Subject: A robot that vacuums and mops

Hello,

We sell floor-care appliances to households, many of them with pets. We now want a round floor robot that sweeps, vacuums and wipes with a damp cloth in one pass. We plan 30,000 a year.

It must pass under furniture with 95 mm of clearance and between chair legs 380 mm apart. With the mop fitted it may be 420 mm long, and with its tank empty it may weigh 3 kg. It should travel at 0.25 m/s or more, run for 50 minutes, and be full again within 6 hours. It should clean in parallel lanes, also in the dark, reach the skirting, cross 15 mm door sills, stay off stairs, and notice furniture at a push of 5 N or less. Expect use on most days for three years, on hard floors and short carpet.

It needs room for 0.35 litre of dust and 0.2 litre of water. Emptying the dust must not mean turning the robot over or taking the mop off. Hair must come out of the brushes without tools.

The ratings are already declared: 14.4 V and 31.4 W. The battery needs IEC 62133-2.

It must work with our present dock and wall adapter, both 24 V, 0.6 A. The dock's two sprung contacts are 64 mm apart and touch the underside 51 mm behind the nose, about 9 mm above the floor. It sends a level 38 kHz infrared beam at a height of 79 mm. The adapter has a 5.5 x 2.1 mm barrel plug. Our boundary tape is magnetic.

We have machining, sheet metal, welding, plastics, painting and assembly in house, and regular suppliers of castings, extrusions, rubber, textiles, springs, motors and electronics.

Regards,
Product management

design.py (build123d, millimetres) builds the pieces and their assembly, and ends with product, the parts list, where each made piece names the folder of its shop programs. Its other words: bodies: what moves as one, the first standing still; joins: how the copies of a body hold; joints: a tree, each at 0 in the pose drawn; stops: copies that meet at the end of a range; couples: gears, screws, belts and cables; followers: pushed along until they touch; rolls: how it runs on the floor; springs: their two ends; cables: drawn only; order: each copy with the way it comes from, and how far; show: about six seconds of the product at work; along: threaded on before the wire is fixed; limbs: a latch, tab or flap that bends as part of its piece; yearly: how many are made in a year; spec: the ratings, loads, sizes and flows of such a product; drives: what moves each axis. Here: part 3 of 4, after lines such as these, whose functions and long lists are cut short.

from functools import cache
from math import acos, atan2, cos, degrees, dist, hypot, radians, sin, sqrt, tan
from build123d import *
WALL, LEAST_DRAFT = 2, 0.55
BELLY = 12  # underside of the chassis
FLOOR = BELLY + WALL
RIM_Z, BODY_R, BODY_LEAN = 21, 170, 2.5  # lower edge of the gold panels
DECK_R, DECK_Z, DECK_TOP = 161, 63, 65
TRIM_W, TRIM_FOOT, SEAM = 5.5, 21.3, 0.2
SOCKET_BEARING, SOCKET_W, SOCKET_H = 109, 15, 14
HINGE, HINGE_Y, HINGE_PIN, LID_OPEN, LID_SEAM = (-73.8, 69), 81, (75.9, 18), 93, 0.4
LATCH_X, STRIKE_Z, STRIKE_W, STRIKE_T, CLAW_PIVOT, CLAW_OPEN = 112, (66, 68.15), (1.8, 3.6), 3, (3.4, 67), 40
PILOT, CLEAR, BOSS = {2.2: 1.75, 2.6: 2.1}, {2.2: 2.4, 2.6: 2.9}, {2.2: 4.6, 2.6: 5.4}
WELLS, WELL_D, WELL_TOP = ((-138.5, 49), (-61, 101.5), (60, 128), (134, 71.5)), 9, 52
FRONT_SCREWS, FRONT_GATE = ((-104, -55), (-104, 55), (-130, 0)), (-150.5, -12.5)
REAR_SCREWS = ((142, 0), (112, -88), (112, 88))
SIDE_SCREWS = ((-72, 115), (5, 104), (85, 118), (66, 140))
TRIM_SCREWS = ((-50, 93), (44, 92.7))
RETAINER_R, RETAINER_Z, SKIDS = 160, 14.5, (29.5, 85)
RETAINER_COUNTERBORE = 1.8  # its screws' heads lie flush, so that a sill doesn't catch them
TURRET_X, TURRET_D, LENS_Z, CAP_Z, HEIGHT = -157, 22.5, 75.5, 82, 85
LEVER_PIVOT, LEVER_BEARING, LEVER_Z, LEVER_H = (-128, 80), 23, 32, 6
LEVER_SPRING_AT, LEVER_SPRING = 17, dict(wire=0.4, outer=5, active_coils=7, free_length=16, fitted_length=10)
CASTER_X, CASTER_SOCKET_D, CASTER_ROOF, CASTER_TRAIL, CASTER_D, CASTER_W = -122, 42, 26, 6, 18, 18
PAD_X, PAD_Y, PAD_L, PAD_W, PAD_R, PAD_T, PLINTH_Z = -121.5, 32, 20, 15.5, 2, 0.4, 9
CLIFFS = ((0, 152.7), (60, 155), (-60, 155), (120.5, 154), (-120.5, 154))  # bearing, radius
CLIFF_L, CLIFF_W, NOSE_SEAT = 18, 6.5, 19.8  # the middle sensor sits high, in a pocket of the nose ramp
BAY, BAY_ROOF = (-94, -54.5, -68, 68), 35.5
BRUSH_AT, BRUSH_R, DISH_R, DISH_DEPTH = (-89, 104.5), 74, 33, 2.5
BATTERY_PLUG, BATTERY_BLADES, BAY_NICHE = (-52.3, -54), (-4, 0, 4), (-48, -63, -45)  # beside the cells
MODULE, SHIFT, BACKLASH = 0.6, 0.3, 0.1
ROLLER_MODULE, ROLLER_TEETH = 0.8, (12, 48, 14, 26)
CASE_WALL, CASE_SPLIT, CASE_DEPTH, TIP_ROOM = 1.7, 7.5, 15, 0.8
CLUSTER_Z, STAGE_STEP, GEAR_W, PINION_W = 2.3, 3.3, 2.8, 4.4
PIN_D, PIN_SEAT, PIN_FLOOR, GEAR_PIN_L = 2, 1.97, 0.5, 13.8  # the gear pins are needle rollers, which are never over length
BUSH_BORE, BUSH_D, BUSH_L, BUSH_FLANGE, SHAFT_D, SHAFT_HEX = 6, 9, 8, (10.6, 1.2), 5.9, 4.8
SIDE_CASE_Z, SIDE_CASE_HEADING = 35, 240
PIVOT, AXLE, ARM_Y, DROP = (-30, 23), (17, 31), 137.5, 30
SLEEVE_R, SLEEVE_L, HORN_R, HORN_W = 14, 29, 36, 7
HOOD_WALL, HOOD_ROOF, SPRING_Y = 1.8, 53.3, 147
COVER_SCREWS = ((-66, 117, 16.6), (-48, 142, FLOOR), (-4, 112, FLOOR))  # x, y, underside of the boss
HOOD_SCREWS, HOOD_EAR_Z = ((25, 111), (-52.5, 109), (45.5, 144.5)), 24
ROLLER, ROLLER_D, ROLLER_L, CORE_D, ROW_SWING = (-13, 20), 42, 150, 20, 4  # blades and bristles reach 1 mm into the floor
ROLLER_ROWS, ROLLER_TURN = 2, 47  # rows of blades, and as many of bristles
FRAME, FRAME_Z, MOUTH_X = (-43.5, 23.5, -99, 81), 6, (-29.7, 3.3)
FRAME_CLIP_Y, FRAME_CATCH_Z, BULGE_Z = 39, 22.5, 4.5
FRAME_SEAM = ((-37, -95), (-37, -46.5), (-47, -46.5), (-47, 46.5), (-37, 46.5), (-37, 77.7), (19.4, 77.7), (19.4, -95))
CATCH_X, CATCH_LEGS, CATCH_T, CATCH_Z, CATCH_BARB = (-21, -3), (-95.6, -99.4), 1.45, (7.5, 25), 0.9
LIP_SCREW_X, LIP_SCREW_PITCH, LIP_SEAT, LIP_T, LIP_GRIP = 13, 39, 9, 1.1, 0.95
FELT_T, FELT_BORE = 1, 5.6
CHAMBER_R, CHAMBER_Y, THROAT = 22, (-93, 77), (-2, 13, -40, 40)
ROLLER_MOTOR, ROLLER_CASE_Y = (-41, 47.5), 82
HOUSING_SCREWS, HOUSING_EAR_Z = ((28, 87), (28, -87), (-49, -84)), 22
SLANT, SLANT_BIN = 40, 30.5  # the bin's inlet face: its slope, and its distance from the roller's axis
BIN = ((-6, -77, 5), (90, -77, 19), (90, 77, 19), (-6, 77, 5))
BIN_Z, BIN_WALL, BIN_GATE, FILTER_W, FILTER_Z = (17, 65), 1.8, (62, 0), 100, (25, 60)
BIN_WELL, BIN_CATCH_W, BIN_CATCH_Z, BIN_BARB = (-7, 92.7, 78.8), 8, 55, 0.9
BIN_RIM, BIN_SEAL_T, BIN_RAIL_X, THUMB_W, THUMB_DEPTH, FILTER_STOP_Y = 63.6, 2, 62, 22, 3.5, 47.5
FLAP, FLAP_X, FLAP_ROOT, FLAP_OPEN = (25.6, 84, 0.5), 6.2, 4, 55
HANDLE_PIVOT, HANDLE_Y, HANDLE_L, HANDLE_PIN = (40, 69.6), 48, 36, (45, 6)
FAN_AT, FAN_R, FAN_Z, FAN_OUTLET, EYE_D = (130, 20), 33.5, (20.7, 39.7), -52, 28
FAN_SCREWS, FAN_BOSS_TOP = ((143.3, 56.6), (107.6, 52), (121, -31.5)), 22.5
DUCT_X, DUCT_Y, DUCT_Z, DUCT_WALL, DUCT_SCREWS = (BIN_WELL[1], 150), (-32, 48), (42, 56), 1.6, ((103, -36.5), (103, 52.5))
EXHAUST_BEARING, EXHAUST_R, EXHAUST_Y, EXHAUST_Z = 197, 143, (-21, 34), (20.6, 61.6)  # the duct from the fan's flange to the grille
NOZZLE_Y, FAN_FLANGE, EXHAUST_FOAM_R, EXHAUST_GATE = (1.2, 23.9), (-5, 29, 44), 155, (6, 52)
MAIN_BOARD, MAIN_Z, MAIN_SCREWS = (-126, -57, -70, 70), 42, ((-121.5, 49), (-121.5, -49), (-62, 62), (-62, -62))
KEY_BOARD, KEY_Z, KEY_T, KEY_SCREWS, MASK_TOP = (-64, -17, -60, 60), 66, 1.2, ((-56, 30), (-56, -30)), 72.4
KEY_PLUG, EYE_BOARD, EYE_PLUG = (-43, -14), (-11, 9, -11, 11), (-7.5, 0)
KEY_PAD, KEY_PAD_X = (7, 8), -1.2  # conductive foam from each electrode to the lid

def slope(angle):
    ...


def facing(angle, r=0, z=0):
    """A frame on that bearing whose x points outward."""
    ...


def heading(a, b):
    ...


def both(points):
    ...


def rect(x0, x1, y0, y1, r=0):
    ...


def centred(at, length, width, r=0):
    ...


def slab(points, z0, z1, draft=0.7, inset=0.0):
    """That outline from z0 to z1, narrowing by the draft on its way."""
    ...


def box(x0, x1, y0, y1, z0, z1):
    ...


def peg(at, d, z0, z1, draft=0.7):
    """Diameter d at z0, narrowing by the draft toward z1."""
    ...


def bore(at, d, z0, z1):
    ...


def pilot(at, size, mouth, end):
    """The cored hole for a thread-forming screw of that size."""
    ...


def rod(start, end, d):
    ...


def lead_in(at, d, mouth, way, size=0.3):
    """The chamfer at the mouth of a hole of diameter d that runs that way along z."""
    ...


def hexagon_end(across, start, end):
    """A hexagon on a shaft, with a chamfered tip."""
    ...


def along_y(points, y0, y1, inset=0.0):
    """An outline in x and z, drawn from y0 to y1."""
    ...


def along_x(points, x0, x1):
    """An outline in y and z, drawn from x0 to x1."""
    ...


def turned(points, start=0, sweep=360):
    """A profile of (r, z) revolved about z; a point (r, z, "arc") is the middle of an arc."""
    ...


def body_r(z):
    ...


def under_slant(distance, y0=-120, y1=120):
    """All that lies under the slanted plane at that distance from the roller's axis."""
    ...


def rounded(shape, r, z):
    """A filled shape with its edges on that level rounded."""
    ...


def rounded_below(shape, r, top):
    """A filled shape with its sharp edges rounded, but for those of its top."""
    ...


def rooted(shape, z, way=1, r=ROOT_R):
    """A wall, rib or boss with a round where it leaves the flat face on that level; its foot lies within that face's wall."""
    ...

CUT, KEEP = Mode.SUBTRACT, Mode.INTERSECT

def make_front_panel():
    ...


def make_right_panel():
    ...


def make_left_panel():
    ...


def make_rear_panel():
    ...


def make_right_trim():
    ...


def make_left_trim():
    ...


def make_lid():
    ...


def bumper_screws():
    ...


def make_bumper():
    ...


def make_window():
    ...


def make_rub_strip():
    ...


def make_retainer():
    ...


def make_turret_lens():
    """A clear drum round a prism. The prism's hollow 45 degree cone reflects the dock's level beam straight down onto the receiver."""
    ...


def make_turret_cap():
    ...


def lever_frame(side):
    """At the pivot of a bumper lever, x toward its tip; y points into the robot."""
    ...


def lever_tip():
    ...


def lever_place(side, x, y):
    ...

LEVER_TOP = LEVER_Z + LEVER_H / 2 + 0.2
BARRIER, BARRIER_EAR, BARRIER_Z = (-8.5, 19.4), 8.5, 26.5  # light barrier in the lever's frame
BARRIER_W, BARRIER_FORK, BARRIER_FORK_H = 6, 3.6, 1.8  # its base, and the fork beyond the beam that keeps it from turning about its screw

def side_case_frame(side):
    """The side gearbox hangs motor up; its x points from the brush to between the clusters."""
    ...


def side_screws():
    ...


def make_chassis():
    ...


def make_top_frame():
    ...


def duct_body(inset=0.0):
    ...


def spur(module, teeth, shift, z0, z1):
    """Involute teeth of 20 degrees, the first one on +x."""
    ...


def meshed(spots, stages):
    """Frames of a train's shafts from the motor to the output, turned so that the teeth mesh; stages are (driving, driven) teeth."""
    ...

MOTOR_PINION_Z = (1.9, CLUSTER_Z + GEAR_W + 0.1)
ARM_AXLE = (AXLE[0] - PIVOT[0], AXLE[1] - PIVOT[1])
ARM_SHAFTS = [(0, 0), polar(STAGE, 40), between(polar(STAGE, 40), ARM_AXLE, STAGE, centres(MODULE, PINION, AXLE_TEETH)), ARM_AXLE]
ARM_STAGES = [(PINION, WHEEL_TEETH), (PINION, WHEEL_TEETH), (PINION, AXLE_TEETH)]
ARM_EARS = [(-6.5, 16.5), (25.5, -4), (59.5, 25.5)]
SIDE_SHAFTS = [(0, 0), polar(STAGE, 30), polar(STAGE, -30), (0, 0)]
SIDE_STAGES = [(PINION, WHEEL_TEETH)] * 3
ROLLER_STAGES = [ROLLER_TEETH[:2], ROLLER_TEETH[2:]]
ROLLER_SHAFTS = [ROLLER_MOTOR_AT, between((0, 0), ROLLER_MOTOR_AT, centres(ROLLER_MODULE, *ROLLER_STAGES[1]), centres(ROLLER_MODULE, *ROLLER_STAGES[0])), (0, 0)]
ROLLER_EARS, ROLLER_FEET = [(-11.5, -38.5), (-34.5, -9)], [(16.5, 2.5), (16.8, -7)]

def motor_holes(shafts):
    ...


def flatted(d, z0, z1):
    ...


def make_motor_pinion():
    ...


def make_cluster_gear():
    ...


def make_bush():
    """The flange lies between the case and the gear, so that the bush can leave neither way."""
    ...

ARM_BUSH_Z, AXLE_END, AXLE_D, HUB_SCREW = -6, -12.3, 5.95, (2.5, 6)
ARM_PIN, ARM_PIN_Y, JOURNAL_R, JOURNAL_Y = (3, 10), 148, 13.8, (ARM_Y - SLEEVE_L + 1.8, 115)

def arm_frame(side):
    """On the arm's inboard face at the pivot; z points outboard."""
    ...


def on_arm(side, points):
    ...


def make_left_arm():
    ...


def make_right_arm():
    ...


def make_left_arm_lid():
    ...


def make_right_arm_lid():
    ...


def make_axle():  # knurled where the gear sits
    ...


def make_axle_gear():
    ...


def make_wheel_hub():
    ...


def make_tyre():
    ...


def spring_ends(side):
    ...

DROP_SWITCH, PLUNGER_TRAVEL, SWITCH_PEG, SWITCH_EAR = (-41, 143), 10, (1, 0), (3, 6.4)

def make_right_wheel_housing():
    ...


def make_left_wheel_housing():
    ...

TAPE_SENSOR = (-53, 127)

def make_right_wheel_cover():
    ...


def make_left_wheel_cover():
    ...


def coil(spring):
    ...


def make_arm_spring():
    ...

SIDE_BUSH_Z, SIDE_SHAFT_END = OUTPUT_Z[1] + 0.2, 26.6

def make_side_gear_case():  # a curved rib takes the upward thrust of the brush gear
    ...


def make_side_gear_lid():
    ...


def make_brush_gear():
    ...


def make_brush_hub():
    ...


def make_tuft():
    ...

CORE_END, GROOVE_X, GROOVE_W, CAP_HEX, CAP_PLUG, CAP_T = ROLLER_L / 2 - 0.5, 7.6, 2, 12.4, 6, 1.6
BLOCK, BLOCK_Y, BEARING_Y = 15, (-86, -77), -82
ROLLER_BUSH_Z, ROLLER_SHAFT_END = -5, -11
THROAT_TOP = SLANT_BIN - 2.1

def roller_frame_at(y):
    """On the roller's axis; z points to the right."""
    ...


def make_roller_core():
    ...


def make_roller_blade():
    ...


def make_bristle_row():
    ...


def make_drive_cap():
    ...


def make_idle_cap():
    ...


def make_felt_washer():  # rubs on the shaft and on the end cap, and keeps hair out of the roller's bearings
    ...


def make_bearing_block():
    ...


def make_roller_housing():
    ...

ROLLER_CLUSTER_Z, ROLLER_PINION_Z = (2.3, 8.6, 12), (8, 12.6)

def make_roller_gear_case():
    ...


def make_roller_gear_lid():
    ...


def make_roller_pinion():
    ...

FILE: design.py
def make_roller_cluster():
    low, step, high = ROLLER_CLUSTER_Z
    with BuildPart() as gear:
        add([spur(ROLLER_MODULE, ROLLER_TEETH[2], SHIFT, low, step), spur(ROLLER_MODULE, ROLLER_TEETH[1], -SHIFT, step, high)])
        add([bore((0, 0), PIN_D + 0.15, 0, 15), lead_in((0, 0), PIN_D + 0.15, low, 1)], mode=CUT)
    return gear.part


def make_roller_gear():
    low = ROLLER_BUSH_Z + BUSH_L + 0.2
    with BuildPart() as gear:
        add([spur(ROLLER_MODULE, ROLLER_TEETH[3], -SHIFT, low, ROLLER_CLUSTER_Z[1] - 0.4), peg((0, 0), SHAFT_D, low, ROLLER_BUSH_Z - 0.7, LEAST_DRAFT),
             hexagon_end(SHAFT_HEX, ROLLER_BUSH_Z, ROLLER_SHAFT_END)])
        add([peg((0, 0), 2.6, ROLLER_SHAFT_END, low + 2.4), turned([(3.6, low), (3.7, low + 2.4), (7, low + 2.4), (7.1, low)])], mode=CUT)
    return gear.part


def lip_screws():
    return [(LIP_SCREW_X, (k - 1.5) * LIP_SCREW_PITCH) for k in range(4)]


def lance(length, width):
    """A bought part's snap arm for an opening whose edge is at x = 0: it hangs from its root at z = length, and its free end springs out over the edge at z = 0."""
    return along_y([(-2.6, length), (-1.2, length), (-0.4, 0), (0.5, 0), (0.5, 0.4), (-0.3, length + 1.2), (-2.6, length + 1.2)], -width / 2, width / 2)


PAN, PAN_TOP = [v + way * SEAM for v, way in zip(FRAME, (1, -1, 1, -1))], FLOOR - 0.1
HOOK_L, HOOK_W, SPRING_TAPER = FRAME_CATCH_Z - FLOOR + 1, 7.4, 3  # hooks and latch narrow toward their tips, for the mould's shut-offs


def hook_places():
    return [Pos(edge, y, FLOOR - 1) * Rot(0, 0, turn) for edge, turn in ((PAN[0], 180), (PAN[1], 0)) for y in (FRAME_CLIP_Y, -FRAME_CLIP_Y)]


def hook_taper(x0, x1, top):
    return slab(rect(x0, x1, -HOOK_W / 2, HOOK_W / 2), 0, top, SPRING_TAPER)


def latch_taper():
    return slab(rect(*CATCH_X, -115, -90), FRAME_Z, CATCH_Z[1] + 1, SPRING_TAPER)


def ramp_hook():
    """A snap arm that stands on z = 0 with its outer face at x = 0. Its barb slopes both ways: a light pull lets it go."""
    section = [(-1.25, 0), (0, 0), (-0.1, HOOK_L - 0.7), (0.8, HOOK_L + 0.65), (0.8, HOOK_L + 1), (-0.1, HOOK_L + 3), (-0.7, HOOK_L + 3), (-1.15, HOOK_L + 2)]
    return along_y(section, -HOOK_W, HOOK_W) & hook_taper(-3, 3, HOOK_L + 4)


def pan(inset=0.0):
    """The roller frame as a filled shape; with an inset, the room in it."""
    x0, x1 = PAN[0] - 1, PAN[1] + 1
    section = [(x0, 20), (x0, 10.5), (-39.5, 10.5), (-30.5, FRAME_Z), (4, FRAME_Z), (18.5, LIP_SEAT), (20, 10.5), (x1, 10.5), (x1, 20)]
    return along_y(section, -110, 90, inset) & slab(rect(*PAN, 1), PAN_TOP + inset, 0, 0.7, inset * 0.8)


def pan_notches():
    """Room for the drive's bush, and for the latch."""
    return [box(ROLLER[0] - 5, ROLLER[0] + 5, ROLLER_L / 2, 85, FLOOR - 0.7, 15),
            slab(rect(-40, 20, -110, CATCH_LEGS[0] - CATCH_T + 0.3), FRAME_Z - 1, 15, -0.7)
            & slab(rect(CATCH_X[0] - 1.2, CATCH_X[1] + 1.2, -105, -90), FRAME_Z - 1, 15, -SPRING_TAPER)]


def frame_seam():
    """Guard and rim are one moulding, with a groove where they meet"""
    line = slab(FRAME_SEAM, 0, 12, 0, -0.5) - slab(FRAME_SEAM, 0, 12, 0, 0.5)
    return line - pan(0.7) - box(CATCH_X[0] - 3, CATCH_X[1] + 3, -100, -90, 0, 12)


def frame_latch():
    (inner, outer), (tab, top), t = CATCH_LEGS, CATCH_Z, CATCH_T
    barb = outer - t - CATCH_BARB
    section = [(inner, FRAME_Z), (inner - 0.18, top, 2), (outer - t + 0.15, top, 2), (outer - t + 0.08, FLOOR + 3.5), (barb, FLOOR + 0.6), (barb, FLOOR + 0.1),
               (outer - t, FLOOR + 0.1), (outer - t + 0.07, tab), (outer - 0.05, tab), (outer + 0.12, top - t, 0.9), (inner - t - 0.12, top - t, 0.9), (inner - t + 0.05, FRAME_Z)]
    return along_x(section, CATCH_X[0] - 1, CATCH_X[1] + 1) & latch_taper()


def make_roller_frame():
    (x, z), half = ROLLER, ROLLER_L / 2
    with BuildPart() as frame:
        add(pan())
        add(pan(1.8), mode=CUT)
        add([box(MOUTH_X[1], 20, -half - 3, half + 3, FRAME_Z + 1, LIP_SEAT + 1.8) & pan(), box(MOUTH_X[1], 18.6, -half - 3, half + 3, LIP_SEAT, LIP_SEAT + 1.8)])
        add([box(*MOUTH_X, -half - 0.5, half + 0.5, 0, 15), box(0, 18.5, -half - 0.5, half + 0.5, 0, LIP_SEAT),
             rod((x, -half - 0.5, z), (x, half + 0.5, z), ROLLER_D + 0.4),
             *(slab(centred((-38, y), 4.5, 7), 5, 13, 0) for y in (FRAME_CLIP_Y, -FRAME_CLIP_Y)), *pan_notches()], mode=CUT)
        add(frame_seam(), mode=CUT)
        add([along_y([(-31.5, 6.4), (-30, 5.5), (4, 5.5), (7.5, 8), (7.5, 9.5), (4.8, 9.5), (3, 8.2), (-31.5, 8.2)], -2, 2),  # guard bar
             *(peg(at, BOSS[2.2], LIP_SEAT, LIP_SEAT + 6) for at in lip_screws()),
             slab(centred((x, -82), 12, 1.8), FRAME_Z + 1, z - BLOCK / 2 - 0.02), slab(centred((x, BLOCK_Y[0] - 1.05), 10, 1.9), FRAME_Z + 1, z + 2),
             frame_latch(), *(place * ramp_hook() for place in hook_places())])
        add([pilot(at, 2.2, LIP_SEAT, LIP_SEAT + 6) for at in lip_screws()], mode=CUT)
    return frame.part


def make_lip():
    with BuildPart() as lip:
        add(along_y([(18, LIP_SEAT), (5.6, LIP_SEAT), (-0.3, 0.5), (0.5, 0.05), (6.2, LIP_SEAT - LIP_T), (18, LIP_SEAT - LIP_T)], -ROLLER_L / 2, ROLLER_L / 2))
        add([box(-2, 7.8, -2.3, 2.3, 0, 10), *(bore(at, BOSS[2.2] + 0.1, 5, 10) for at in lip_screws())], mode=CUT)
    return lip.part


def make_lip_bar():
    with BuildPart() as bar:
        add(along_y([(7.9, LIP_SEAT - LIP_GRIP), (18.2, LIP_SEAT - LIP_GRIP), (17.4, FRAME_Z - 0.3), (8.3, FRAME_Z - 0.3)], -ROLLER_L / 2, ROLLER_L / 2))
        add([bore(at, BOSS[2.2] - 0.2, LIP_SEAT - 1.5, LIP_SEAT) for at in lip_screws()])  # collars take the screws' force past the rubber
        add([bore(at, CLEAR[2.2], 0, 10) for at in lip_screws()] + [bore(at, 4.6, 0, FRAME_Z + 0.4) for at in lip_screws()], mode=CUT)
    return bar.part


# ---------------------------------------------------------------- caster, pads, bumper levers
CASTER_TOP, STEM_D, STEM_Z, CLIP_Z, CLIP_GROOVE = CASTER_ROOF - 1, 4, (19.5, 36.4), CASTER_ROOF + 8.2, (3.2, 0.65)
CASTER_CHEEK = [(-16.5, 19), (-16.3, 8.6), (-6, 3, 5), (10, 3, 4), (14.4, 9), (14.5, 19)]  # their sloping fronts lift the roller onto a sill


def make_caster_cup():
    r, x, z = CASTER_SOCKET_D / 2 - 0.8, CASTER_TRAIL, CASTER_D / 2
    bowl = lambda w: turned([(0, 5.5 + w), (10 - w * 0.3, 5.5 + w), (17.2 - w * 0.8, 10 + w * 0.6, "arc"), (r - 0.2 - w, 17), (r - w, CASTER_TOP - 0.5 + w),
                             (0, CASTER_TOP - 0.5 + w)], 180)
    pocket = rect(x - z - 1, x + z + 1, -CASTER_W / 2 - 0.6, CASTER_W / 2 + 0.6, 2.5)
    with BuildPart() as cup:
        add(bowl(0))
        add([along_y(CASTER_CHEEK, -15, 15) & slab(rect(-16.2, 16.2, side * (CASTER_W / 2), side * (CASTER_W / 2 + 2.6)), 2, 20, -0.7) for side in (1, -1)])
        add(bowl(1.8) - [slab(rect(x - z - 2.8, 30, -CASTER_W / 2 - 2.4, CASTER_W / 2 + 2.4, 4), 4, 2 * z + 2.8), slab(rect(x - 2.5, 30, -25, 25), 4, z + 5)],
            mode=CUT)
        add(rooted(peg((0, 0), 8.5, 2 * z + 2, CASTER_TOP), 2 * z + 2.8) & slab(pocket, 2, 30, 0, -1.4))
        add([rounded(slab(pocket, 2, 2 * z + 1), 0.9, 2 * z + 1), bore((0, 0), STEM_D - 0.06, 10, 30), rod((x, -25, z), (x, 25, z), PIN_SEAT)], mode=CUT)
    return cup.part


def make_caster_roller():
    r, half = CASTER_D / 2, CASTER_W / 2
    with BuildPart() as roller:
        add(turned([(1.17, -half), (r - 1.5, -half), (r, 0, "arc"), (r - 1.5, half), (1.17, half), (1.08, 0)]))
        add([turned([(2.7, end * half), (2.9, end), (5.9, end), (6.1, end * half)]) for end in (1, -1)], mode=CUT)
    return roller.part


def stem_profile():
    r, (low, high) = STEM_D / 2, STEM_Z
    return [(0, low), (r - 0.3, low), (r, low + 0.3), (r, CASTER_TOP), (3.5, CASTER_TOP), (3.5, CASTER_ROOF - 0.02), (r, CASTER_ROOF - 0.02), (r, high - 0.3),
            (r - 0.3, high), (0, high)]


def make_caster_stem():  # knurled where it sits in the cup
    with BuildPart() as stem:
        add(turned(stem_profile()))
        add(turned([p[:2] for p in rect(CLIP_GROOVE[0] / 2, STEM_D, CLIP_Z, CLIP_Z + CLIP_GROOVE[1])]), mode=CUT)
    return stem.part


PAD_TAB_W, PAD_TAB_FOLD, PAD_K = 6, 2.5, 0.38
PAD_BEND = radians(90) * (1 + PAD_K) * PAD_T
PAD_TAB_H = WALL + PAD_BEND + PAD_TAB_FOLD  # before it is folded


def charging_pad(folded):
    """The contact face lies on z = 0; two tabs rise through the chassis, and are folded over it."""
    t, y, top = PAD_T, PAD_L / 2 + PAD_T, PAD_T + WALL
    tab = ([(y - 1, 0), (y + t, 0, 2 * t), (y + t, top + t, 2 * t), (y - t - PAD_TAB_FOLD, top + t), (y - t - PAD_TAB_FOLD, top), (y, top, t), (y, t, t),
            (y - 1, t)] if folded else
           [(y - 1, 0), (y + t, 0, 2 * t), (y + t, PAD_TAB_H), (y, PAD_TAB_H), (y, t, t), (y - 1, t)])
    with BuildPart() as pad:
        with BuildSketch():
            RectangleRounded(PAD_W, PAD_L, PAD_R)
        extrude(amount=t)
        add([Rot(0, 0, turn) * along_y(tab, -PAD_TAB_W / 2, PAD_TAB_W / 2) for turn in (90, -90)])
    return pad.part


def make_charging_pad():
    return charging_pad(True)


def make_bumper_lever():
    reach, half, (flag_x, flag_y) = dist(LEVER_PIVOT, lever_tip()), LEVER_H / 2, BARRIER
    with BuildPart() as lever:
        with BuildSketch():
            Circle(4)
            with Locations((reach, 0)):
                Circle(2)
            Polygon((0, -1.2), (reach, -1.2), (reach, 1.2), (1.2, 1.2), (1.2, flag_y + 1.2), (flag_x + 1.5, flag_y + 1.2), (flag_x + 1.5, flag_y),
                    (-1.2, flag_y), (-1.2, 0), align=None)
            Circle(2.4, mode=CUT)
        extrude(amount=half, both=True)
        add(rod((LEVER_SPRING_AT, 1, 0), (LEVER_SPRING_AT, 4, 0), LEVER_SPRING["outer"] - 1.2))
    return lever.part


def make_lever_spring():
    return coil(LEVER_SPRING)


# ---------------------------------------------------------------- bin and air path
MESH_X, PREFILTER_RIM = 74.8, 87.3
FILTER_X = (MESH_X + 1, 89.6)  # the filter bottoms in the prefilter, and that on two stops in the bin


def bin_thumbs(grow=0.0):
    """A thumb reaches under each catch of the cover."""
    x, y = HANDLE_PIVOT[0], BIN[2][1]
    return [slab(rect(x - THUMB_W / 2, x + THUMB_W / 2, side * (y - THUMB_DEPTH), side * (y + 9), 2), BIN_CATCH_Z - 2 + grow, 10, -0.7, -grow) for side in (1, -1)]


def bin_block(inset=0.0):
    rear, low = BIN[2][0], BIN_Z[0]
    ramp = along_y([(rear - 3.2, low - 1), (rear + 0.8, low + 7), (rear + 9, low + 7), (rear + 9, low - 1)], -90, 90, -inset)  # leads past the filter's seal
    return slab(BIN, BIN_Z[1] + inset, low + inset, 0.7, inset - inset * slope(0.7)) - [under_slant(SLANT_BIN + inset), ramp]


def bin_body(inset=0.0):
    """The bin as a filled shape."""
    return rounded_below(bin_block(inset), 1.5 * BIN_WALL - inset, BIN_Z[1]) - bin_thumbs(inset)


def bin_room():
    return rounded_below(bin_block(BIN_WALL) - bin_thumbs(BIN_WALL), BIN_WALL / 2, BIN_Z[1])


def filter_stop(y):
    """A gusset that the prefilter stands on and backs against."""
    x, floor, ledge = MESH_X - 0.85, BIN_Z[0] + 1, FILTER_Z[0] - 1.55
    section = [(x - 14, floor), (PREFILTER_RIM + 0.5, floor), (PREFILTER_RIM + 0.5, ledge), (x, ledge), (x - 0.33, FILTER_Z[1] - 3), (x - 3, FILTER_Z[1] - 3)]
    return along_y(section, y - 2, y + 2) & slab(centred((x, y), 60, 2), floor, FILTER_Z[1], LEAST_DRAFT)


def filter_body(x0, x1, grow=0.0):
    """The cartridge's outline between x0 and x1; it narrows into the bin."""
    return Plane.YZ * slab(rect(-FILTER_W / 2, FILTER_W / 2, *FILTER_Z, 3), x1, x0, 0.7, (FILTER_X[1] - x1) * slope(0.7) - grow)


def bin_barb():
    """From the rim down to the catching edge, in y and z."""
    return (BIN[2][1], BIN_Z[1]), (BIN[2][1] + BIN_BARB, BIN_CATCH_Z)


def at_catches(points, width):
    return [along_x([(side * y, z) for y, z in points], HANDLE_PIVOT[0] - width / 2, HANDLE_PIVOT[0] + width / 2) for side in (1, -1)]


def catch_windows(reach):
    y, low = BIN[2][1], BIN_CATCH_Z - 0.15
    return at_catches([(y - 0.5, low), (y + reach, low), (y + reach, BIN_Z[1]), (y - 0.5, BIN_Z[1])], BIN_CATCH_W + 0.6)


def make_bin():
    shift = (SLANT_BIN - THROAT_TOP) * sin(radians(SLANT))
    with BuildPart() as bin_:
        add([bin_body(), *at_catches([*bin_barb(), (BIN[2][1] - 1, BIN_CATCH_Z), (BIN[2][1] - 1, BIN_Z[1])], BIN_CATCH_W)])
        add([slab(rect(BIN_RAIL_X, BIN_RAIL_X + 2.4, side * (BIN[2][1] - 2), side * (BIN_WELL[2] - 0.3)), BIN_RIM, BIN_Z[0] + 3, LEAST_DRAFT) for side in (1, -1)])
        add([bin_room(), filter_body(85, 92), slab(rect(THROAT[0] + shift, THROAT[1] + shift, *THROAT[2:], 2), 25, 60, -0.7),
             box(-20, 100, -90, 90, BIN_RIM, 70)], mode=CUT)
        add([rooted(filter_stop(side * FILTER_STOP_Y), BIN_Z[0] + BIN_WALL) & bin_body(BIN_WALL / 2) for side in (1, -1)])
    return bin_.part


def make_bin_cover():
    (x, z), top = HANDLE_PIVOT, BIN_Z[1] + 2
    with BuildPart() as cover:
        add([slab(BIN, BIN_Z[1], top, 0), slab(BIN, BIN_Z[1], BIN_Z[1] - 3.2, 0.7, BIN_WALL + 0.1)])
        add(slab(BIN, BIN_Z[1], BIN_Z[1] - 4, -0.7, BIN_WALL + 1.5), mode=CUT)
        for side in (1, -1):
            add([along_y([(x - 3, top - 1), (x + 3, top - 1), (x + 2.7, z + 2.7, 2.6), (x - 2.7, z + 2.7, 2.6)], side * (HANDLE_Y + 0.3), side * (HANDLE_Y + 3.3)),
                 slab(rect(x - 4.5, x - 2.5, side * (HANDLE_Y - 4), side * (HANDLE_Y - 1)), top - 0.5, z + 2.4, 0.5),
                 box(x + 24, x + 28, side * (HANDLE_Y - 4), side * HANDLE_Y, top - 0.5, z - 2.2)])
            loop = lambda y: rect(x - 7.3, x + 7.3, side * y, side * (BIN[2][1] + 1.5))  # catches on the bin's barb, and carries the bin
            add([slab(loop(BIN[2][1] - 1), BIN_Z[1], top, 0), slab(loop(BIN[2][1] + 0.1), BIN_Z[1], BIN_CATCH_Z - 8, LEAST_DRAFT)])
        add([rod((x, -60, z), (x, 60, z), PIN_D + 0.2), *catch_windows(3)], mode=CUT)
    return cover.part


def make_cover_seal():
    with BuildPart() as seal:
        add(slab(BIN, 0, BIN_SEAL_T, 0))
        add(slab(BIN, 0, BIN_SEAL_T, 0, BIN_WALL + 0.1), mode=CUT)
    return seal.part


def make_inlet_flap():
    """Bonded along its upper edge inside the bin: the suction lifts it, and it lies on the inlet again when the fan stops."""
    return pad(*FLAP)


def make_bin_handle():
    x, z = HANDLE_PIVOT
    with BuildPart() as handle:
        add(slab([(x - 5, -HANDLE_Y), (x + HANDLE_L, -HANDLE_Y, 9), (x + HANDLE_L, HANDLE_Y, 9), (x - 5, HANDLE_Y)], z - 2.2, z + 2.5))
        add(slab(rect(x - 20, x + HANDLE_L - 8, -HANDLE_Y + 4, HANDLE_Y - 4, 4), z - 2.2, z + 3, -0.7), mode=CUT)
        add(along_y([(x - 2.2, z - 2.3, 2.2), (x + 50, z - 2.3), (x + 50, z + 2.6), (x - 2.2, z + 2.6, 2.6)], -60, 60), mode=KEEP)
        add([slab(rect(x + HANDLE_L - 6.2, x + HANDLE_L - 1.8, -HANDLE_Y + 7, HANDLE_Y - 7, 2), z - 3, z + 0.6),
             *(rod((x, side * HANDLE_PIN[0], z), (x, side * 60, z), PIN_SEAT) for side in (1, -1))], mode=CUT)
    return handle.part


def make_mesh():
    with BuildPart() as mesh:
        add(Plane.YZ * slab(rect(-FILTER_W / 2 + 1, FILTER_W / 2 - 1, FILTER_Z[0] + 1, FILTER_Z[1] - 1, 2), MESH_X + 0.8, MESH_X + 1, 0))
    return mesh.part


def make_prefilter():
    pitch = (FILTER_W - 6) / 5
    with BuildPart() as tray:
        add(filter_body(MESH_X - 0.8, PREFILTER_RIM, 1.5))
        add([filter_body(MESH_X + 1, 88, 0), make_mesh()], mode=CUT)
        with BuildSketch(Plane.YZ.offset(MESH_X - 1)):
            with Locations((0, sum(FILTER_Z) / 2)), GridLocations(pitch, 15.5, 5, 2):
                RectangleRounded(pitch - 2, 13.5, 1)
        extrude(amount=3, mode=CUT)
    return tray.part


def make_filter():
    """Its foam frame is squeezed into the bin's wall and into the prefilter."""
    x0, x1 = FILTER_X
    with BuildPart() as cartridge:
        add(filter_body(x0, x1, 0.7))
        add(filter_body(x0 - 1, x1 + 1, -1.7), mode=CUT)
        add([box(x0 + 1, x1 - 2, y - 1.3, y + 1.3, FILTER_Z[0] + 1, FILTER_Z[1] - 1) for y in (3.8 * k for k in range(-12, 13))])
    return cartridge.part


def make_duct():
    passage = duct_body(DUCT_WALL)
    with BuildPart() as duct:
        add([duct_body(), *(box(x - 4, x + 4, min(y - 3.2, FAN_AT[1]), max(y + 3.2, FAN_AT[1]), 48, 50) for x, y in DUCT_SCREWS)])
        add([along_y([(DUCT_X[1], sum(DUCT_Z) / 2), (DUCT_X[1] - 0.2, z), (160, z)], -60, 60) for z in DUCT_Z], mode=CUT)
        add([passage.fillet(DUCT_WALL / 2, passage.faces().sort_by(Axis.X)[-1].edges()), bore(FAN_AT, EYE_D - 2, 40, 46),
             *(bore(at, CLEAR[2.6], 45, 52) for at in DUCT_SCREWS)], mode=CUT)
    return duct.part


def gasket(points, width, thickness):
    with BuildPart() as frame:
        add(slab(points, 0, thickness, 0, -width))
        add(slab(points, 0, thickness, 0), mode=CUT)
    return frame.part


def make_throat_seal():
    return gasket(centred((0, 0), (THROAT[1] - THROAT[0]) / cos(radians(SLANT)), THROAT[3] - THROAT[2], 2), 3.2, 3)


def make_filter_seal():
    return gasket(centred((0, 0), FILTER_W - 2, FILTER_Z[1] - FILTER_Z[0] - 2, 2), 5, 4)


def make_fan_seal():
    with BuildPart() as ring:
        with BuildSketch():
            Circle(EYE_D / 2 + 5)
            Circle(EYE_D / 2, mode=CUT)
        extrude(amount=4)
    return ring.part


def pad(length, width, thickness):
    with BuildPart() as block:
        with BuildSketch():
            RectangleRounded(length, width, 2)
        extrude(amount=thickness)
    return block.part


def exhaust_body(inset=0.0):
    """The exhaust duct as a filled shape, x outward; with an inset, the room in it."""
    shape = slab(rect(*EXHAUST_Y, *EXHAUST_Z, 3.6), EXHAUST_R + inset, 172, -0.6, inset - inset * slope(0.6))
    return Plane.YZ * (rounded(shape, inset / 2, EXHAUST_R + inset) if inset else shape)


def exhaust_mouth(short=0.0):
    """All that lies within the rear panel and the rim of the chassis."""
    clear = lambda z: (body_r(z) - WALL - 0.6 - short, z)
    return turned([(0, 0), (165.4 - short, 0), (165.4 - short, RIM_Z + 3.2), clear(RIM_Z + 4.2), clear(80), (0, 80)], 180)


def make_exhaust_duct():
    """The fan's jet spreads in it, and leaves slowly through the foam and the grille."""
    y0, y1, top = FAN_FLANGE
    with BuildPart() as duct:
        add(exhaust_body() & exhaust_mouth())
        add([exhaust_body(DUCT_WALL), box(EXHAUST_R - 1, EXHAUST_R + 2, *NOZZLE_Y, FAN_Z[0] + 1.7, FAN_Z[1] - 1.5)], mode=CUT)
        add([box(EXHAUST_R - 1.5, EXHAUST_R, *ends) for ends in ((y0 - 1.5, y0 - 0.1, 26, top - 2), (y1 + 0.1, y1 + 1.5, 26, top - 2),
                                                                 (y0 + 2, y1 - 2, top + 0.1, top + 1.5))])  # these locate it on the fan's flange
        add(Plane.YZ * peg(EXHAUST_GATE, 5, EXHAUST_R + 0.1, EXHAUST_R - 1.5, 5))  # takes the gate
    return duct.part


def make_exhaust_foam():  # open-cell filter foam of 30 pores an inch, unlike the closed-cell seals
    return pad(EXHAUST_Y[1] - EXHAUST_Y[0] - 2, EXHAUST_Z[1] - EXHAUST_Z[0] - 2, 6)


def make_battery_pad():
    return pad(30, 100, 2)


# ---------------------------------------------------------------- boards
def bare_board(size, holes, thickness=1.6, screw=2.6):
    with BuildPart() as board:
        add(slab(rect(*size, 2), 0, thickness, 0))
        with Locations(*holes):
            Hole(CLEAR[screw] / 2)
    return board.part


def make_main_board():
    return bare_board(MAIN_BOARD, MAIN_SCREWS, screw=2.2)


def make_key_board():
    return bare_board(KEY_BOARD, KEY_SCREWS, KEY_T)


def make_eye_board():
    return bare_board(EYE_BOARD, [(0, 0)])


# ---------------------------------------------------------------- bought parts
@cache
def make_screw(d, length, pointed=True):
    head, high = (1.9 * d, 0.83 * d) if pointed else (2 * d, 0.84 * d)
    tip = [(0.1 * d, -length), (d / 2, 0.8 * d - length)] if pointed else [(d / 2 - 0.3, -length), (d / 2, 0.3 - length)]
    with BuildPart() as screw:
        add(turned([(0, -length), *tip, (d / 2, 0), (head / 2, 0), (head / 2, high * 0.55), (head / 3, high), (0, high)]))
        add([Rot(0, 0, turn) * along_y([(-0.2 * d, high * 0.45), (0.2 * d, high * 0.45), (0.55 * d, high), (-0.55 * d, high)], -0.11 * d, 0.11 * d)
             for turn in (0, 90)], mode=CUT)
    return screw.part


@cache
def make_dowel(d, length):
    with BuildPart() as dowel:
        add(turned([(0, 0), (0.4 * d, 0), (d / 2, d / 10), (d / 2, length - d / 10), (0.4 * d, length), (0, length)]))
    return dowel.part


def make_ring(inner, outer, height):
    with BuildPart() as ring:
        add(turned([(inner / 2, 0), (outer / 2, 0), (outer / 2, height), (inner / 2, height)]))
    return ring.part


def make_e_clip():
    with BuildPart() as clip:
        add(make_ring(3.2, 7, 0.6))
        add(slab([(0, -1.35), (4, -1.9), (4, 1.9), (0, 1.35)], 0, 1, 0), mode=CUT)
    return clip.part


WHEEL_MOTOR, SIDE_MOTOR, BRUSH_MOTOR = (24.4, 27, 6.4, 2), (32, 19.5, 6.4, 2), (27.7, 38, 10, 2.3)  # can, its length, spigot, shaft


def make_motor(d, length, spigot, shaft, shafts, encoder=False):
    """The front face is z = 0, the shaft points to +z."""
    holes = [(x - shafts[0][0], y - shafts[0][1]) for x, y in motor_holes(shafts)]
    with BuildPart() as motor:
        add(turned([(0, -length), (d / 2 - 0.5, -length), (d / 2, 0.5 - length), (d / 2, -0.8), (d / 2 - 0.8, 0), (spigot / 2, 0), (spigot / 2, 1.5), (0, 1.5)]))
        add([box(x - 1, x + 1, -0.25, 0.25, -length - 2.5, 1 - length) for x in (-d / 3, d / 3)])  # terminals
        if encoder:
            add(bore((0, 0), 22, -length - 1, -length - 2.4))
        add([bore((0, 0), shaft + 0.1, -length - 5, 2), *(bore(at, 2.5, -4.5, 0) for at in holes)], mode=CUT)
    return motor.part


def make_rotor(motor, flat, encoder=False):
    (_, length, _, shaft), (shoulder, reach) = motor, flat
    with BuildPart() as rotor:
        add([bore((0, 0), shaft, -length - (3 if encoder else 0), shoulder), flatted(shaft, shoulder, reach)])
        add(turned([(shaft / 2 - 0.4, reach), (shaft / 2 + 0.1, reach - 0.5), (shaft / 2 + 0.1, reach)]), mode=CUT)
        if encoder:
            add(bore((0, 0), 12, -length - 2.8, -length - 4.8))  # magnet disc
    return rotor.part


def make_fan():
    def scroll(inset):
        channel = Pos(*FAN_AT) * Rot(0, 0, FAN_OUTLET) * box(0, 90, inset - FAN_R + 0.3, -11.5 - inset, FAN_Z[0] + inset, FAN_Z[1] - inset)
        return bore(FAN_AT, 2 * (FAN_R - inset), FAN_Z[0] + inset,
                    FAN_Z[1] - inset) + (channel - facing(EXHAUST_BEARING) * box(EXHAUST_R + inset, 220, -60, 30, 0, 60))
    with BuildPart() as fan:
        add([scroll(0), *(Pos(*at) * Rot(0, 0, heading(at, FAN_AT) if at[1] > 0 else FAN_OUTLET + 90) * slab(rect(-4, 9, -4, 4, 3), FAN_BOSS_TOP + 1.5,
            FAN_BOSS_TOP + 3.5, 0) for at in FAN_SCREWS)])
        add(facing(EXHAUST_BEARING) * box(EXHAUST_R - 1.5, EXHAUST_R, *FAN_FLANGE[:2], FAN_Z[0], FAN_FLANGE[2]))
        add([scroll(1.5), bore(FAN_AT, EYE_D, 30, 45), *(bore(at, 5.2, 20, 30) for at in FAN_SCREWS)], mode=CUT)
        add(bore(FAN_AT, 26, FAN_Z[0] + 1, 27))
        add(bore(FAN_AT, 3.1, FAN_Z[0] + 1.5, 28), mode=CUT)
    return fan.part


def make_impeller():
    with BuildPart() as impeller:
        add(turned([(0, FAN_Z[0] + 1.7), (1.5, FAN_Z[0] + 1.7), (1.5, 27.3), (28, 27.3), (28, 28.5), (9, 28.5), (4, 34), (0, 34)]))
        add([Rot(0, 0, 40 * k) * slab([(12, 0), (13, -0.4), (24.6, 13), (23.6, 13.6)], 28, 37.5, 0) for k in range(9)])
    return impeller.part


def make_fan_mount():
    with BuildPart() as mount:
        add(turned([(1.8, 0), (3.5, 0), (3.5, 1.5), (2.75, 1.5), (2.75, 3.5), (3.5, 3.5), (3.5, 4.6), (1.8, 4.6)]))
    return mount.part

def make_fan_eyelet():
    """Takes the screw's force past the rubber mount."""
    with BuildPart() as eyelet:
        add(turned([(1.4, 0), (1.8, 0), (1.8, 4.4), (3.2, 4.4), (3.2, 4.7), (1.4, 4.7)]))
    return eyelet.part


BATTERY_LEAD_Z, CLIFF_TOP, SOCKET_DEPTH = BAY_ROOF + 10.5, 27, 3.5


def battery_blades():
    return [slab(centred((BATTERY_PLUG[0], BATTERY_PLUG[1] + y), 2.4, 0.6), BAY_ROOF - 6, BAY_ROOF - 0.5, 0) for y in BATTERY_BLADES]


def make_battery_connector():
    """The pack is pushed onto its three blades: plus, thermistor and minus."""
    with BuildPart() as connector:
        add([slab(centred(BATTERY_PLUG, 7, 16.4, 1), BAY_ROOF - 0.9, BAY_ROOF, 0), slab(centred(BATTERY_PLUG, 5.6, 13.8, 0.6), BAY_ROOF, BAY_ROOF + 1.6, 0),
             slab(centred(BATTERY_PLUG, 5.6, 9.2), BAY_ROOF, BATTERY_LEAD_Z, 0), *battery_blades(),
             *(Pos(*BATTERY_PLUG, BAY_ROOF + WALL + 0.1) * Rot(0, 0, turn) * Pos(7, 0) * lance(7, 3.5) for turn in (90, -90))])
    return connector.part


def make_battery():
    """Two by two cells, with the protection board in the groove between them and the contacts in a block beside them."""
    x, y = BATTERY_PLUG
    with BuildPart() as pack:
        add(along_y(rect(BAY[0] + 0.7, BAY[1] - 0.7, FLOOR + 1.2, BAY_ROOF - 1.3, 9), BAY[2] + 1.5, BAY[3] - 1.5))
        add(slab(rect(x - 12, x + 3.2, y - 8, y + 8, 1), 22, BAY_ROOF - 1.3, 0))
        add(battery_blades(), mode=CUT)
    return pack.part


def plug_socket(at, pins, mouth):
    """The keyed opening for a JST ZH plug whose row lies along y."""
    return slab(centred(at, 2.6, 1.5 * pins + 0.6), mouth, mouth - SOCKET_DEPTH, 0) + slab(centred((at[0] + 1.3, at[1]), 1, 1.2), mouth, mouth - SOCKET_DEPTH, 0)


def make_cliff_sensor(bezel):
    with BuildPart() as sensor:
        add([slab(centred((0, 0), CLIFF_W + 3.5, CLIFF_L + 4, 1.5), BELLY, BELLY - bezel, 18),
             slab(centred((0, 0), CLIFF_W, CLIFF_L), BELLY, FLOOR - 0.4, 0), slab(centred((0, 0), CLIFF_W, CLIFF_L - 4.6), BELLY, CLIFF_TOP, 0),
             *(Rot(0, 0, turn) * Pos(CLIFF_L / 2 + 0.1, 0, FLOOR + 0.1) * lance(9, 5) for turn in (90, -90))])
        add([box(-2.2, 2.2, y - 2.4, y + 2.4, 5, BELLY + 1.5) for y in (-3, 3)], mode=CUT)  # emitter and receiver
        add(plug_socket((0, 0), 4, CLIFF_TOP), mode=CUT)
    return sensor.part


def make_light_barrier():
    with BuildPart() as barrier:
        add([slab(rect(-2.9, 2.9, 0, BARRIER_EAR + 3, 2), 0, 2, 0), box(-BARRIER_W / 2, BARRIER_W / 2, -5, 5, 0, 10), box(-3.2, 3.2, -9, -5, 4, 10)])
        add([box(-4, 4, -2.2, 2.2, 2, 11), Pos(0, -6.8) * Rot(0, 0, 90) * plug_socket((0, 0), 3, 10), bore((0, BARRIER_EAR), CLEAR[2.6], 0, 3)], mode=CUT)
    return barrier.part


def make_drop_switch():
    with BuildPart() as switch:
        add([box(-7, 7, -4, 4, 0, 6.5), bore(SWITCH_PEG, 1.7, -1.7, 0), slab(centred((SWITCH_EAR[0], 0), 5.6, 2 * SWITCH_EAR[1] + 5, 1), 0, 1.6, 0),
             box(-11.5, -7, -2.8, 2.8, 0.5, 5.5)])
        add([rod((-6.5, 0, 3), (8, 0, 3), 2.6), Pos(0, 0, 3) * Rot(0, -90, 0) * plug_socket((0, 0), 2, 11.5), *(bore(at, CLEAR[2.2], 0, 2) for at in both([SWITCH_EAR]))], mode=CUT)
    return switch.part


def make_drop_plunger():
    with BuildPart() as plunger:
        add(rod((-6, 0, 3), (PIVOT[0] - HORN_W / 2 - DROP_SWITCH[0], 0, 3), 2.5))
    return plunger.part


def make_key_pad():
    with BuildPart() as foam:
        add(bore((0, 0), KEY_PAD[0], 0, KEY_PAD[1]))
    return foam.part


def make_tape_sensor():
    with BuildPart() as sensor:
        add([box(-3.5, 3.5, -5.5, 5.5, 0, 3), box(-2.2, 2.4, -3.4, 3.4, 3, 3 + SOCKET_DEPTH)])
        add(plug_socket((0, 0), 3, 3 + SOCKET_DEPTH), mode=CUT)
    return sensor.part


def make_dust_sensor():
    with BuildPart() as sensor:
        add(bore((0, 0), 12, 0, 1.5))
    return sensor.part


def make_dock_receiver():
    with BuildPart() as receiver:
        add(turned([(0, 68.2), (2.96, 68.2), (2.96, 71.2), (4, 71.2), (4, 72), (2.5, 72), (1.8, 73.8, "arc"), (0, 74.5)]))
    return receiver.part


def make_latch():
    y, z = CLAW_PIVOT
    with BuildPart() as latch:
        add([box(-4, 4, -2.7, 2.7, DECK_TOP - 8.6, DECK_TOP), box(-4, 4, -5, 5, DECK_Z + 0.4, DECK_TOP), box(-5, 5, -6.5, 6.5, DECK_TOP, STRIKE_Z[0]),
             *(box(side * 2.2, side * 4, -5, 5, STRIKE_Z[0], z + 2) for side in (1, -1)),
             *(Rot(0, 0, turn) * Pos(5.1, 0, DECK_Z - 0.1) * Rot(180, 0, 0) * lance(5.3, 5) for turn in (90, -90))])
        add([rod((-5, side * y, z), (5, side * y, z), 1.1) for side in (1, -1)], mode=CUT)
    return latch.part


def make_latch_claw():
    (y, z), tip, grip = CLAW_PIVOT, STRIKE_W[0] / 2 + 0.1, STRIKE_Z[1] + 0.03
    with BuildPart() as claw:
        add([along_x([(y - 0.8, z), (y + 0.8, z), (y + 0.8, grip + 1.2), (tip, grip + 1.2), (tip, grip), (y - 0.8, grip)], -2.1, 2.1),
             rod((-2.1, y, z), (2.1, y, z), 1.8), rod((-4, y, z), (4, y, z), 1)])
    return claw.part


def wall_insert():
    with BuildPart() as body:
        add([along_y([(156, RIM_Z), (BODY_R, RIM_Z), (body_r(RIM_Z + SOCKET_H), RIM_Z + SOCKET_H), (156, RIM_Z + SOCKET_H)], -SOCKET_W / 2, SOCKET_W / 2),
             box(164.3, 166.9, -SOCKET_W / 2 - 2, SOCKET_W / 2 + 2, RIM_Z, RIM_Z + SOCKET_H + 2)])
    return body.part


def make_socket():
    z = RIM_Z + SOCKET_H / 2
    with BuildPart() as socket:  # takes a 5.5 x 2.1 barrel plug
        add(wall_insert())
        add(rod((160, 0, z), (175, 0, z), 6.3) - rod((160, 0, z), (168, 0, z), 2), mode=CUT)
    return socket.part


def make_main_switch():
    z = RIM_Z + SOCKET_H / 2
    with BuildPart() as switch:
        add([wall_insert(), slab([(168, -5.5), (170, -5.5), (170.2, 0), (171.8, 5.5), (168, 5.5)], z - 4, z + 4, 0)])
    return switch.part


# ---------------------------------------------------------------- places
SIDES = (1, -1)  # right, left


def downward(places, z):
    return [Pos(p[0], p[1], z) for p in places]


def upward(places, z):
    return [Pos(p[0], p[1], z) * Rot(180, 0, 0) for p in places]


def arm_places(points, z):
    return [arm_frame(side) * Pos(*at, z) for side in SIDES for at in on_arm(side, points)]


def side_places(points, z):
    return [side_case_frame(side) * Pos(*at, z) for side in SIDES for at in points]


def roller_places(points, z):
    return [roller_frame_at(ROLLER_CASE_Y) * Pos(*at, z) for at in points]


def pin_along_y(at, side, start):
    return Plane((at[0], side * start, at[1]), z_dir=(0, side, 0)).location


def on_slant(x, y, distance):
    z = ROLLER[1] + (distance - (x - ROLLER[0]) * sin(radians(SLANT))) / cos(radians(SLANT))
    return Pos(x, y, z) * Rot(0, SLANT, 0)


ARM_TRAINS = [[arm_frame(side) * shaft for shaft in meshed(on_arm(side, ARM_SHAFTS), ARM_STAGES)] for side in SIDES]
SIDE_TRAINS = [[side_case_frame(side) * shaft for shaft in meshed(SIDE_SHAFTS, SIDE_STAGES)] for side in SIDES]
ROLLER_TRAIN = [roller_frame_at(ROLLER_CASE_Y) * shaft for shaft in meshed(ROLLER_SHAFTS, ROLLER_STAGES)]
ROLLER_PLACE = roller_frame_at(0) * Rot(0, 0, ROLLER_TURN)
BRUSHES = downward(both([BRUSH_AT]), 0)
DROP_SWITCHES = downward(both([DROP_SWITCH]), HOOD_ROOF + HOOD_WALL)
CASTER = Pos(CASTER_X, 0)
FLAP_PLACE = on_slant(FLAP_X, 0, SLANT_BIN + BIN_WALL)
CLAWS = [Pos(LATCH_X, 0) * Rot(0, 0, turn) for turn in (0, 180)]
BARRIERS = [Pos(*lever_place(side, *BARRIER), BARRIER_Z) * Rot(0, 0, heading(lever_place(side, 0, 0), lever_place(side, side, 0))) for side in SIDES]
WELL_WALL = Plane((BIN_WELL[1] - (DECK_TOP - sum(FILTER_Z) / 2) * slope(0.7), 0, sum(FILTER_Z) / 2), (0, 1, 0), (-1, 0, slope(0.7))).location

if __name__ == "__main__":
    here, trains = Location(), ARM_TRAINS + SIDE_TRAINS
    small_screw, screw, long_screw, gear_pin = make_screw(2.2, 8), make_screw(2.6, 8), make_screw(2.6, 10), make_dowel(PIN_D, GEAR_PIN_L)
    copies = lambda places, piece: [place * piece for place in places]
    assembly = Compound(children=[
        here * make_chassis(),  # Chassis-1
        here * make_top_frame(),  # Top frame-1
        here * make_front_panel(),  # Front panel-1
        here * make_rear_panel(),  # Rear panel-1
        here * make_right_panel(),  # Right panel-1
        here * make_left_panel(),  # Left panel-1
        here * make_right_trim(),  # Right trim-1
        here * make_left_trim(),  # Left trim-1
        here * make_lid(),  # Lid-1
        *copies([pin_along_y(HINGE, side, HINGE_PIN[0]) for side in SIDES], make_dowel(PIN_D, HINGE_PIN[1])),  # Hinge pin
        Pos(LATCH_X, 0) * make_latch(),  # Push latch-1
        *copies(CLAWS, make_latch_claw()),  # Latch claw
        *copies(upward(both(WELLS), WELL_TOP - WALL), long_screw),  # Case screw
        *copies(upward([*FRONT_SCREWS, *REAR_SCREWS, *both(SIDE_SCREWS)], DECK_Z), screw),  # Panel screw
        *copies(upward(both(TRIM_SCREWS), DECK_Z), small_screw),  # Trim screw

        here * make_bumper(),  # Bumper-1
        here * make_window(),  # Window-1
        here * make_rub_strip(),  # Rub strip-1
        here * make_retainer(),  # Retainer-1
        *copies(upward(bumper_screws(), RETAINER_Z + RETAINER_COUNTERBORE), small_screw),  # Retainer screw
        Pos(TURRET_X, 0) * make_turret_lens(),  # Turret lens-1
        Pos(TURRET_X, 0) * make_turret_cap(),  # Turret cap-1
        Pos(TURRET_X, 0) * make_dock_receiver(),  # Dock receiver-1
        *copies([lever_frame(side) for side in SIDES], make_bumper_lever()),  # Bumper lever
        *copies([lever_frame(side) * Pos(LEVER_SPRING_AT, 1.2) * Rot(-90, 0, 0) for side in SIDES], make_lever_spring()),  # Lever spring
        *copies(downward(both([LEVER_PIVOT]), LEVER_TOP), make_ring(2.7, 6, 0.5)),  # Lever washer
        *copies(downward(both([LEVER_PIVOT]), LEVER_TOP + 0.5), small_screw),  # Lever screw
        *copies(BARRIERS, make_light_barrier()),  # Light barrier
        *copies([place * Pos(0, BARRIER_EAR, 2) for place in BARRIERS], screw),  # Barrier screw

        here * make_right_wheel_housing(),  # Right wheel housing-1
        here * make_left_wheel_housing(),  # Left wheel housing-1
        here * make_right_wheel_cover(),  # Right wheel cover-1
        here * make_left_wheel_cover(),  # Left wheel cover-1
        *copies(downward(both(HOOD_SCREWS), HOOD_EAR_Z + 2), screw),  # Wheel housing screw
        *copies([upward([at], at[2] - 1.4)[0] for at in both(COVER_SCREWS)], screw),  # Wheel cover screw
        arm_frame(1) * make_right_arm(),  # Right arm-1
        arm_frame(-1) * make_left_arm(),  # Left arm-1
        arm_frame(1) * make_right_arm_lid(),  # Right arm lid-1
        arm_frame(-1) * make_left_arm_lid(),  # Left arm lid-1
        *copies(arm_places(ARM_EARS, CASE_SPLIT + 2), small_screw),  # Arm screw
        *copies([arm_frame(side) * Rot(0, 0, -side * 40 - 40) for side in SIDES], make_motor(*WHEEL_MOTOR, ARM_SHAFTS, True)),  # Wheel motor
        *copies([train[0] for train in ARM_TRAINS], make_rotor(WHEEL_MOTOR, MOTOR_PINION_Z, True)),  # Wheel rotor
        *copies([pin_along_y(PIVOT, side, ARM_PIN_Y) for side in SIDES], make_dowel(*ARM_PIN)),  # Arm pin
        *copies([train[3] for train in ARM_TRAINS], make_axle()),  # Axle
        *copies([train[3] for train in ARM_TRAINS], make_axle_gear()),  # Axle gear
        *copies([train[3] for train in ARM_TRAINS], make_wheel_hub()),  # Wheel hub
        *copies([train[3] for train in ARM_TRAINS], make_tyre()),  # Tyre
        *copies([train[3] * upward([(0, 0)], AXLE_END - 2)[0] for train in ARM_TRAINS], make_screw(*HUB_SCREW, False)),  # Hub screw
        *copies([Pos(spring_ends(side)[0]) * Rot(0, 90, 0) for side in SIDES], make_arm_spring()),  # Arm spring
        *copies(DROP_SWITCHES, make_drop_switch()),  # Drop switch
        *copies(DROP_SWITCHES, make_drop_plunger()),  # Drop plunger
        *copies([place * Pos(*ear_at, 1.6) for place, ear_at in zip(DROP_SWITCHES, both([SWITCH_EAR]))], small_screw),  # Switch screw
        *copies(downward(both([TAPE_SENSOR]), FLOOR), make_tape_sensor()),  # Tape sensor

        *copies([train[0] for train in trains], make_motor_pinion()),  # Motor pinion
        *copies([train[k + 1] * Pos(0, 0, CLUSTER_Z + k * STAGE_STEP) for train in trains for k in (0, 1)], make_cluster_gear()),  # Cluster gear
        *copies(arm_places(ARM_SHAFTS[1:3], PIN_FLOOR) + side_places(SIDE_SHAFTS[1:3], PIN_FLOOR) + roller_places(ROLLER_SHAFTS[1:2], PIN_FLOOR), gear_pin),  # Gear pin
        *copies(arm_places([ARM_AXLE], ARM_BUSH_Z) + [place * Rot(180, 0, 0) for place in side_places([(0, 0)], SIDE_BUSH_Z + BUSH_L)] + roller_places([(0, 0)], ROLLER_BUSH_Z), make_bush()),  # Bush
        *copies(arm_places(motor_holes(ARM_SHAFTS), CASE_WALL) + side_places(motor_holes(SIDE_SHAFTS), CASE_WALL) + roller_places(motor_holes(ROLLER_SHAFTS), CASE_WALL), make_screw(2.5, 5, False)),  # Motor screw

        *copies(side_places([(0, 0)], 0), make_side_gear_case()),  # Side gear case
        *copies(side_places([(0, 0)], 0), make_side_gear_lid()),  # Side gear lid
        *copies(side_places([(0, 0)], 0), make_motor(*SIDE_MOTOR, SIDE_SHAFTS)),  # Side motor
        *copies([train[0] for train in SIDE_TRAINS], make_rotor(SIDE_MOTOR, MOTOR_PINION_Z)),  # Side rotor
        *copies([train[3] for train in SIDE_TRAINS], make_brush_gear()),  # Brush gear
        *copies(downward(side_screws(), SIDE_CASE_Z - CASE_SPLIT + 2), long_screw),  # Side gear screw
        *copies(BRUSHES, make_brush_hub()),  # Brush hub
        *copies([brush * Rot(0, 0, 120 * k) for brush in BRUSHES for k in range(3)], make_tuft()),  # Tuft

        here * make_roller_housing(),  # Roller housing-1
        *copies(downward(HOUSING_SCREWS, HOUSING_EAR_Z + 2), screw),  # Roller housing screw
        roller_frame_at(ROLLER_CASE_Y) * make_roller_gear_case(),  # Roller gear case-1
        roller_frame_at(ROLLER_CASE_Y) * make_roller_gear_lid(),  # Roller gear lid-1
        *copies(roller_places(ROLLER_EARS, CASE_SPLIT + 2), small_screw),  # Roller lid screw
        *copies(roller_places(ROLLER_FEET, CASE_SPLIT + 2), long_screw),  # Roller case screw
        roller_places(ROLLER_SHAFTS[:1], 0)[0] * make_motor(*BRUSH_MOTOR, ROLLER_SHAFTS),  # Roller motor-1
        ROLLER_TRAIN[0] * make_rotor(BRUSH_MOTOR, ROLLER_PINION_Z),  # Roller rotor-1
        ROLLER_TRAIN[0] * make_roller_pinion(),  # Roller pinion-1
        ROLLER_TRAIN[1] * make_roller_cluster(),  # Roller cluster-1
        ROLLER_TRAIN[2] * make_roller_gear(),  # Roller gear-1
        ROLLER_PLACE * make_roller_core(),  # Roller core-1
        *copies([ROLLER_PLACE * Rot(0, 0, 360 / ROLLER_ROWS * k) for k in range(ROLLER_ROWS)], make_roller_blade()),  # Roller blade
        *copies([ROLLER_PLACE * Rot(0, 0, 360 / ROLLER_ROWS * (k + 0.5)) for k in range(ROLLER_ROWS)], make_bristle_row()),  # Bristle row
        ROLLER_PLACE * Pos(0, 0, CORE_END) * make_drive_cap(),  # Drive cap-1
        ROLLER_PLACE * Pos(0, 0, -CORE_END) * Rot(180, 0, 0) * make_idle_cap(),  # Idle cap-1
        *copies([roller_frame_at(y) for y in (ROLLER_CASE_Y + ROLLER_BUSH_Z - FELT_T, BLOCK_Y[1])], make_felt_washer()),  # Felt washer
        roller_frame_at(BEARING_Y) * make_dowel(3, 12),  # Idle pin-1
        roller_frame_at(BEARING_Y) * make_ring(3, 5.2, 4),  # Bearing inner ring-1
        roller_frame_at(BEARING_Y) * make_ring(5.7, 10, 4),  # Bearing outer ring-1
        roller_frame_at(0) * make_bearing_block(),  # Bearing block-1
        here * make_roller_frame(),  # Roller frame-1
        here * make_lip(),  # Lip-1
        here * make_lip_bar(),  # Lip bar-1
        *copies(upward(lip_screws(), FRAME_Z + 0.4), small_screw),  # Lip screw
        on_slant(THROAT[0] / 2 + THROAT[1] / 2, 0, THROAT_TOP) * make_throat_seal(),  # Throat seal-1
        on_slant(10, -52, CHAMBER_R + WALL) * make_dust_sensor(),  # Dust sensor-1

        CASTER * make_caster_cup(),  # Caster cup-1
        CASTER * make_caster_stem(),  # Caster stem-1
        CASTER * Pos(0, 0, CLIP_Z) * make_e_clip(),  # Caster clip-1
        CASTER * Pos(CASTER_TRAIL, 0, CASTER_D / 2) * Rot(90, 0, 0) * make_caster_roller(),  # Caster roller-1
        CASTER * pin_along_y((CASTER_TRAIL, CASTER_D / 2), 1, -14) * make_dowel(PIN_D, 28),  # Caster pin-1
        *copies([Pos(PAD_X, side * PAD_Y, PLINTH_Z - PAD_T) * Rot(0, 0, 90) for side in SIDES], make_charging_pad()),  # Charging pad
        *copies([facing(*CLIFFS[0], NOSE_SEAT - BELLY), *(facing(*at) for at in CLIFFS[1:3])], make_cliff_sensor(4.2)),  # Front cliff sensor
        *copies([facing(*at) for at in CLIFFS[3:]], make_cliff_sensor(0.6)),  # Rear cliff sensor
        facing(-SOCKET_BEARING) * make_socket(),  # Charging socket-1
        facing(SOCKET_BEARING) * make_main_switch(),  # Main switch-1
        here * make_battery(),  # Battery-1
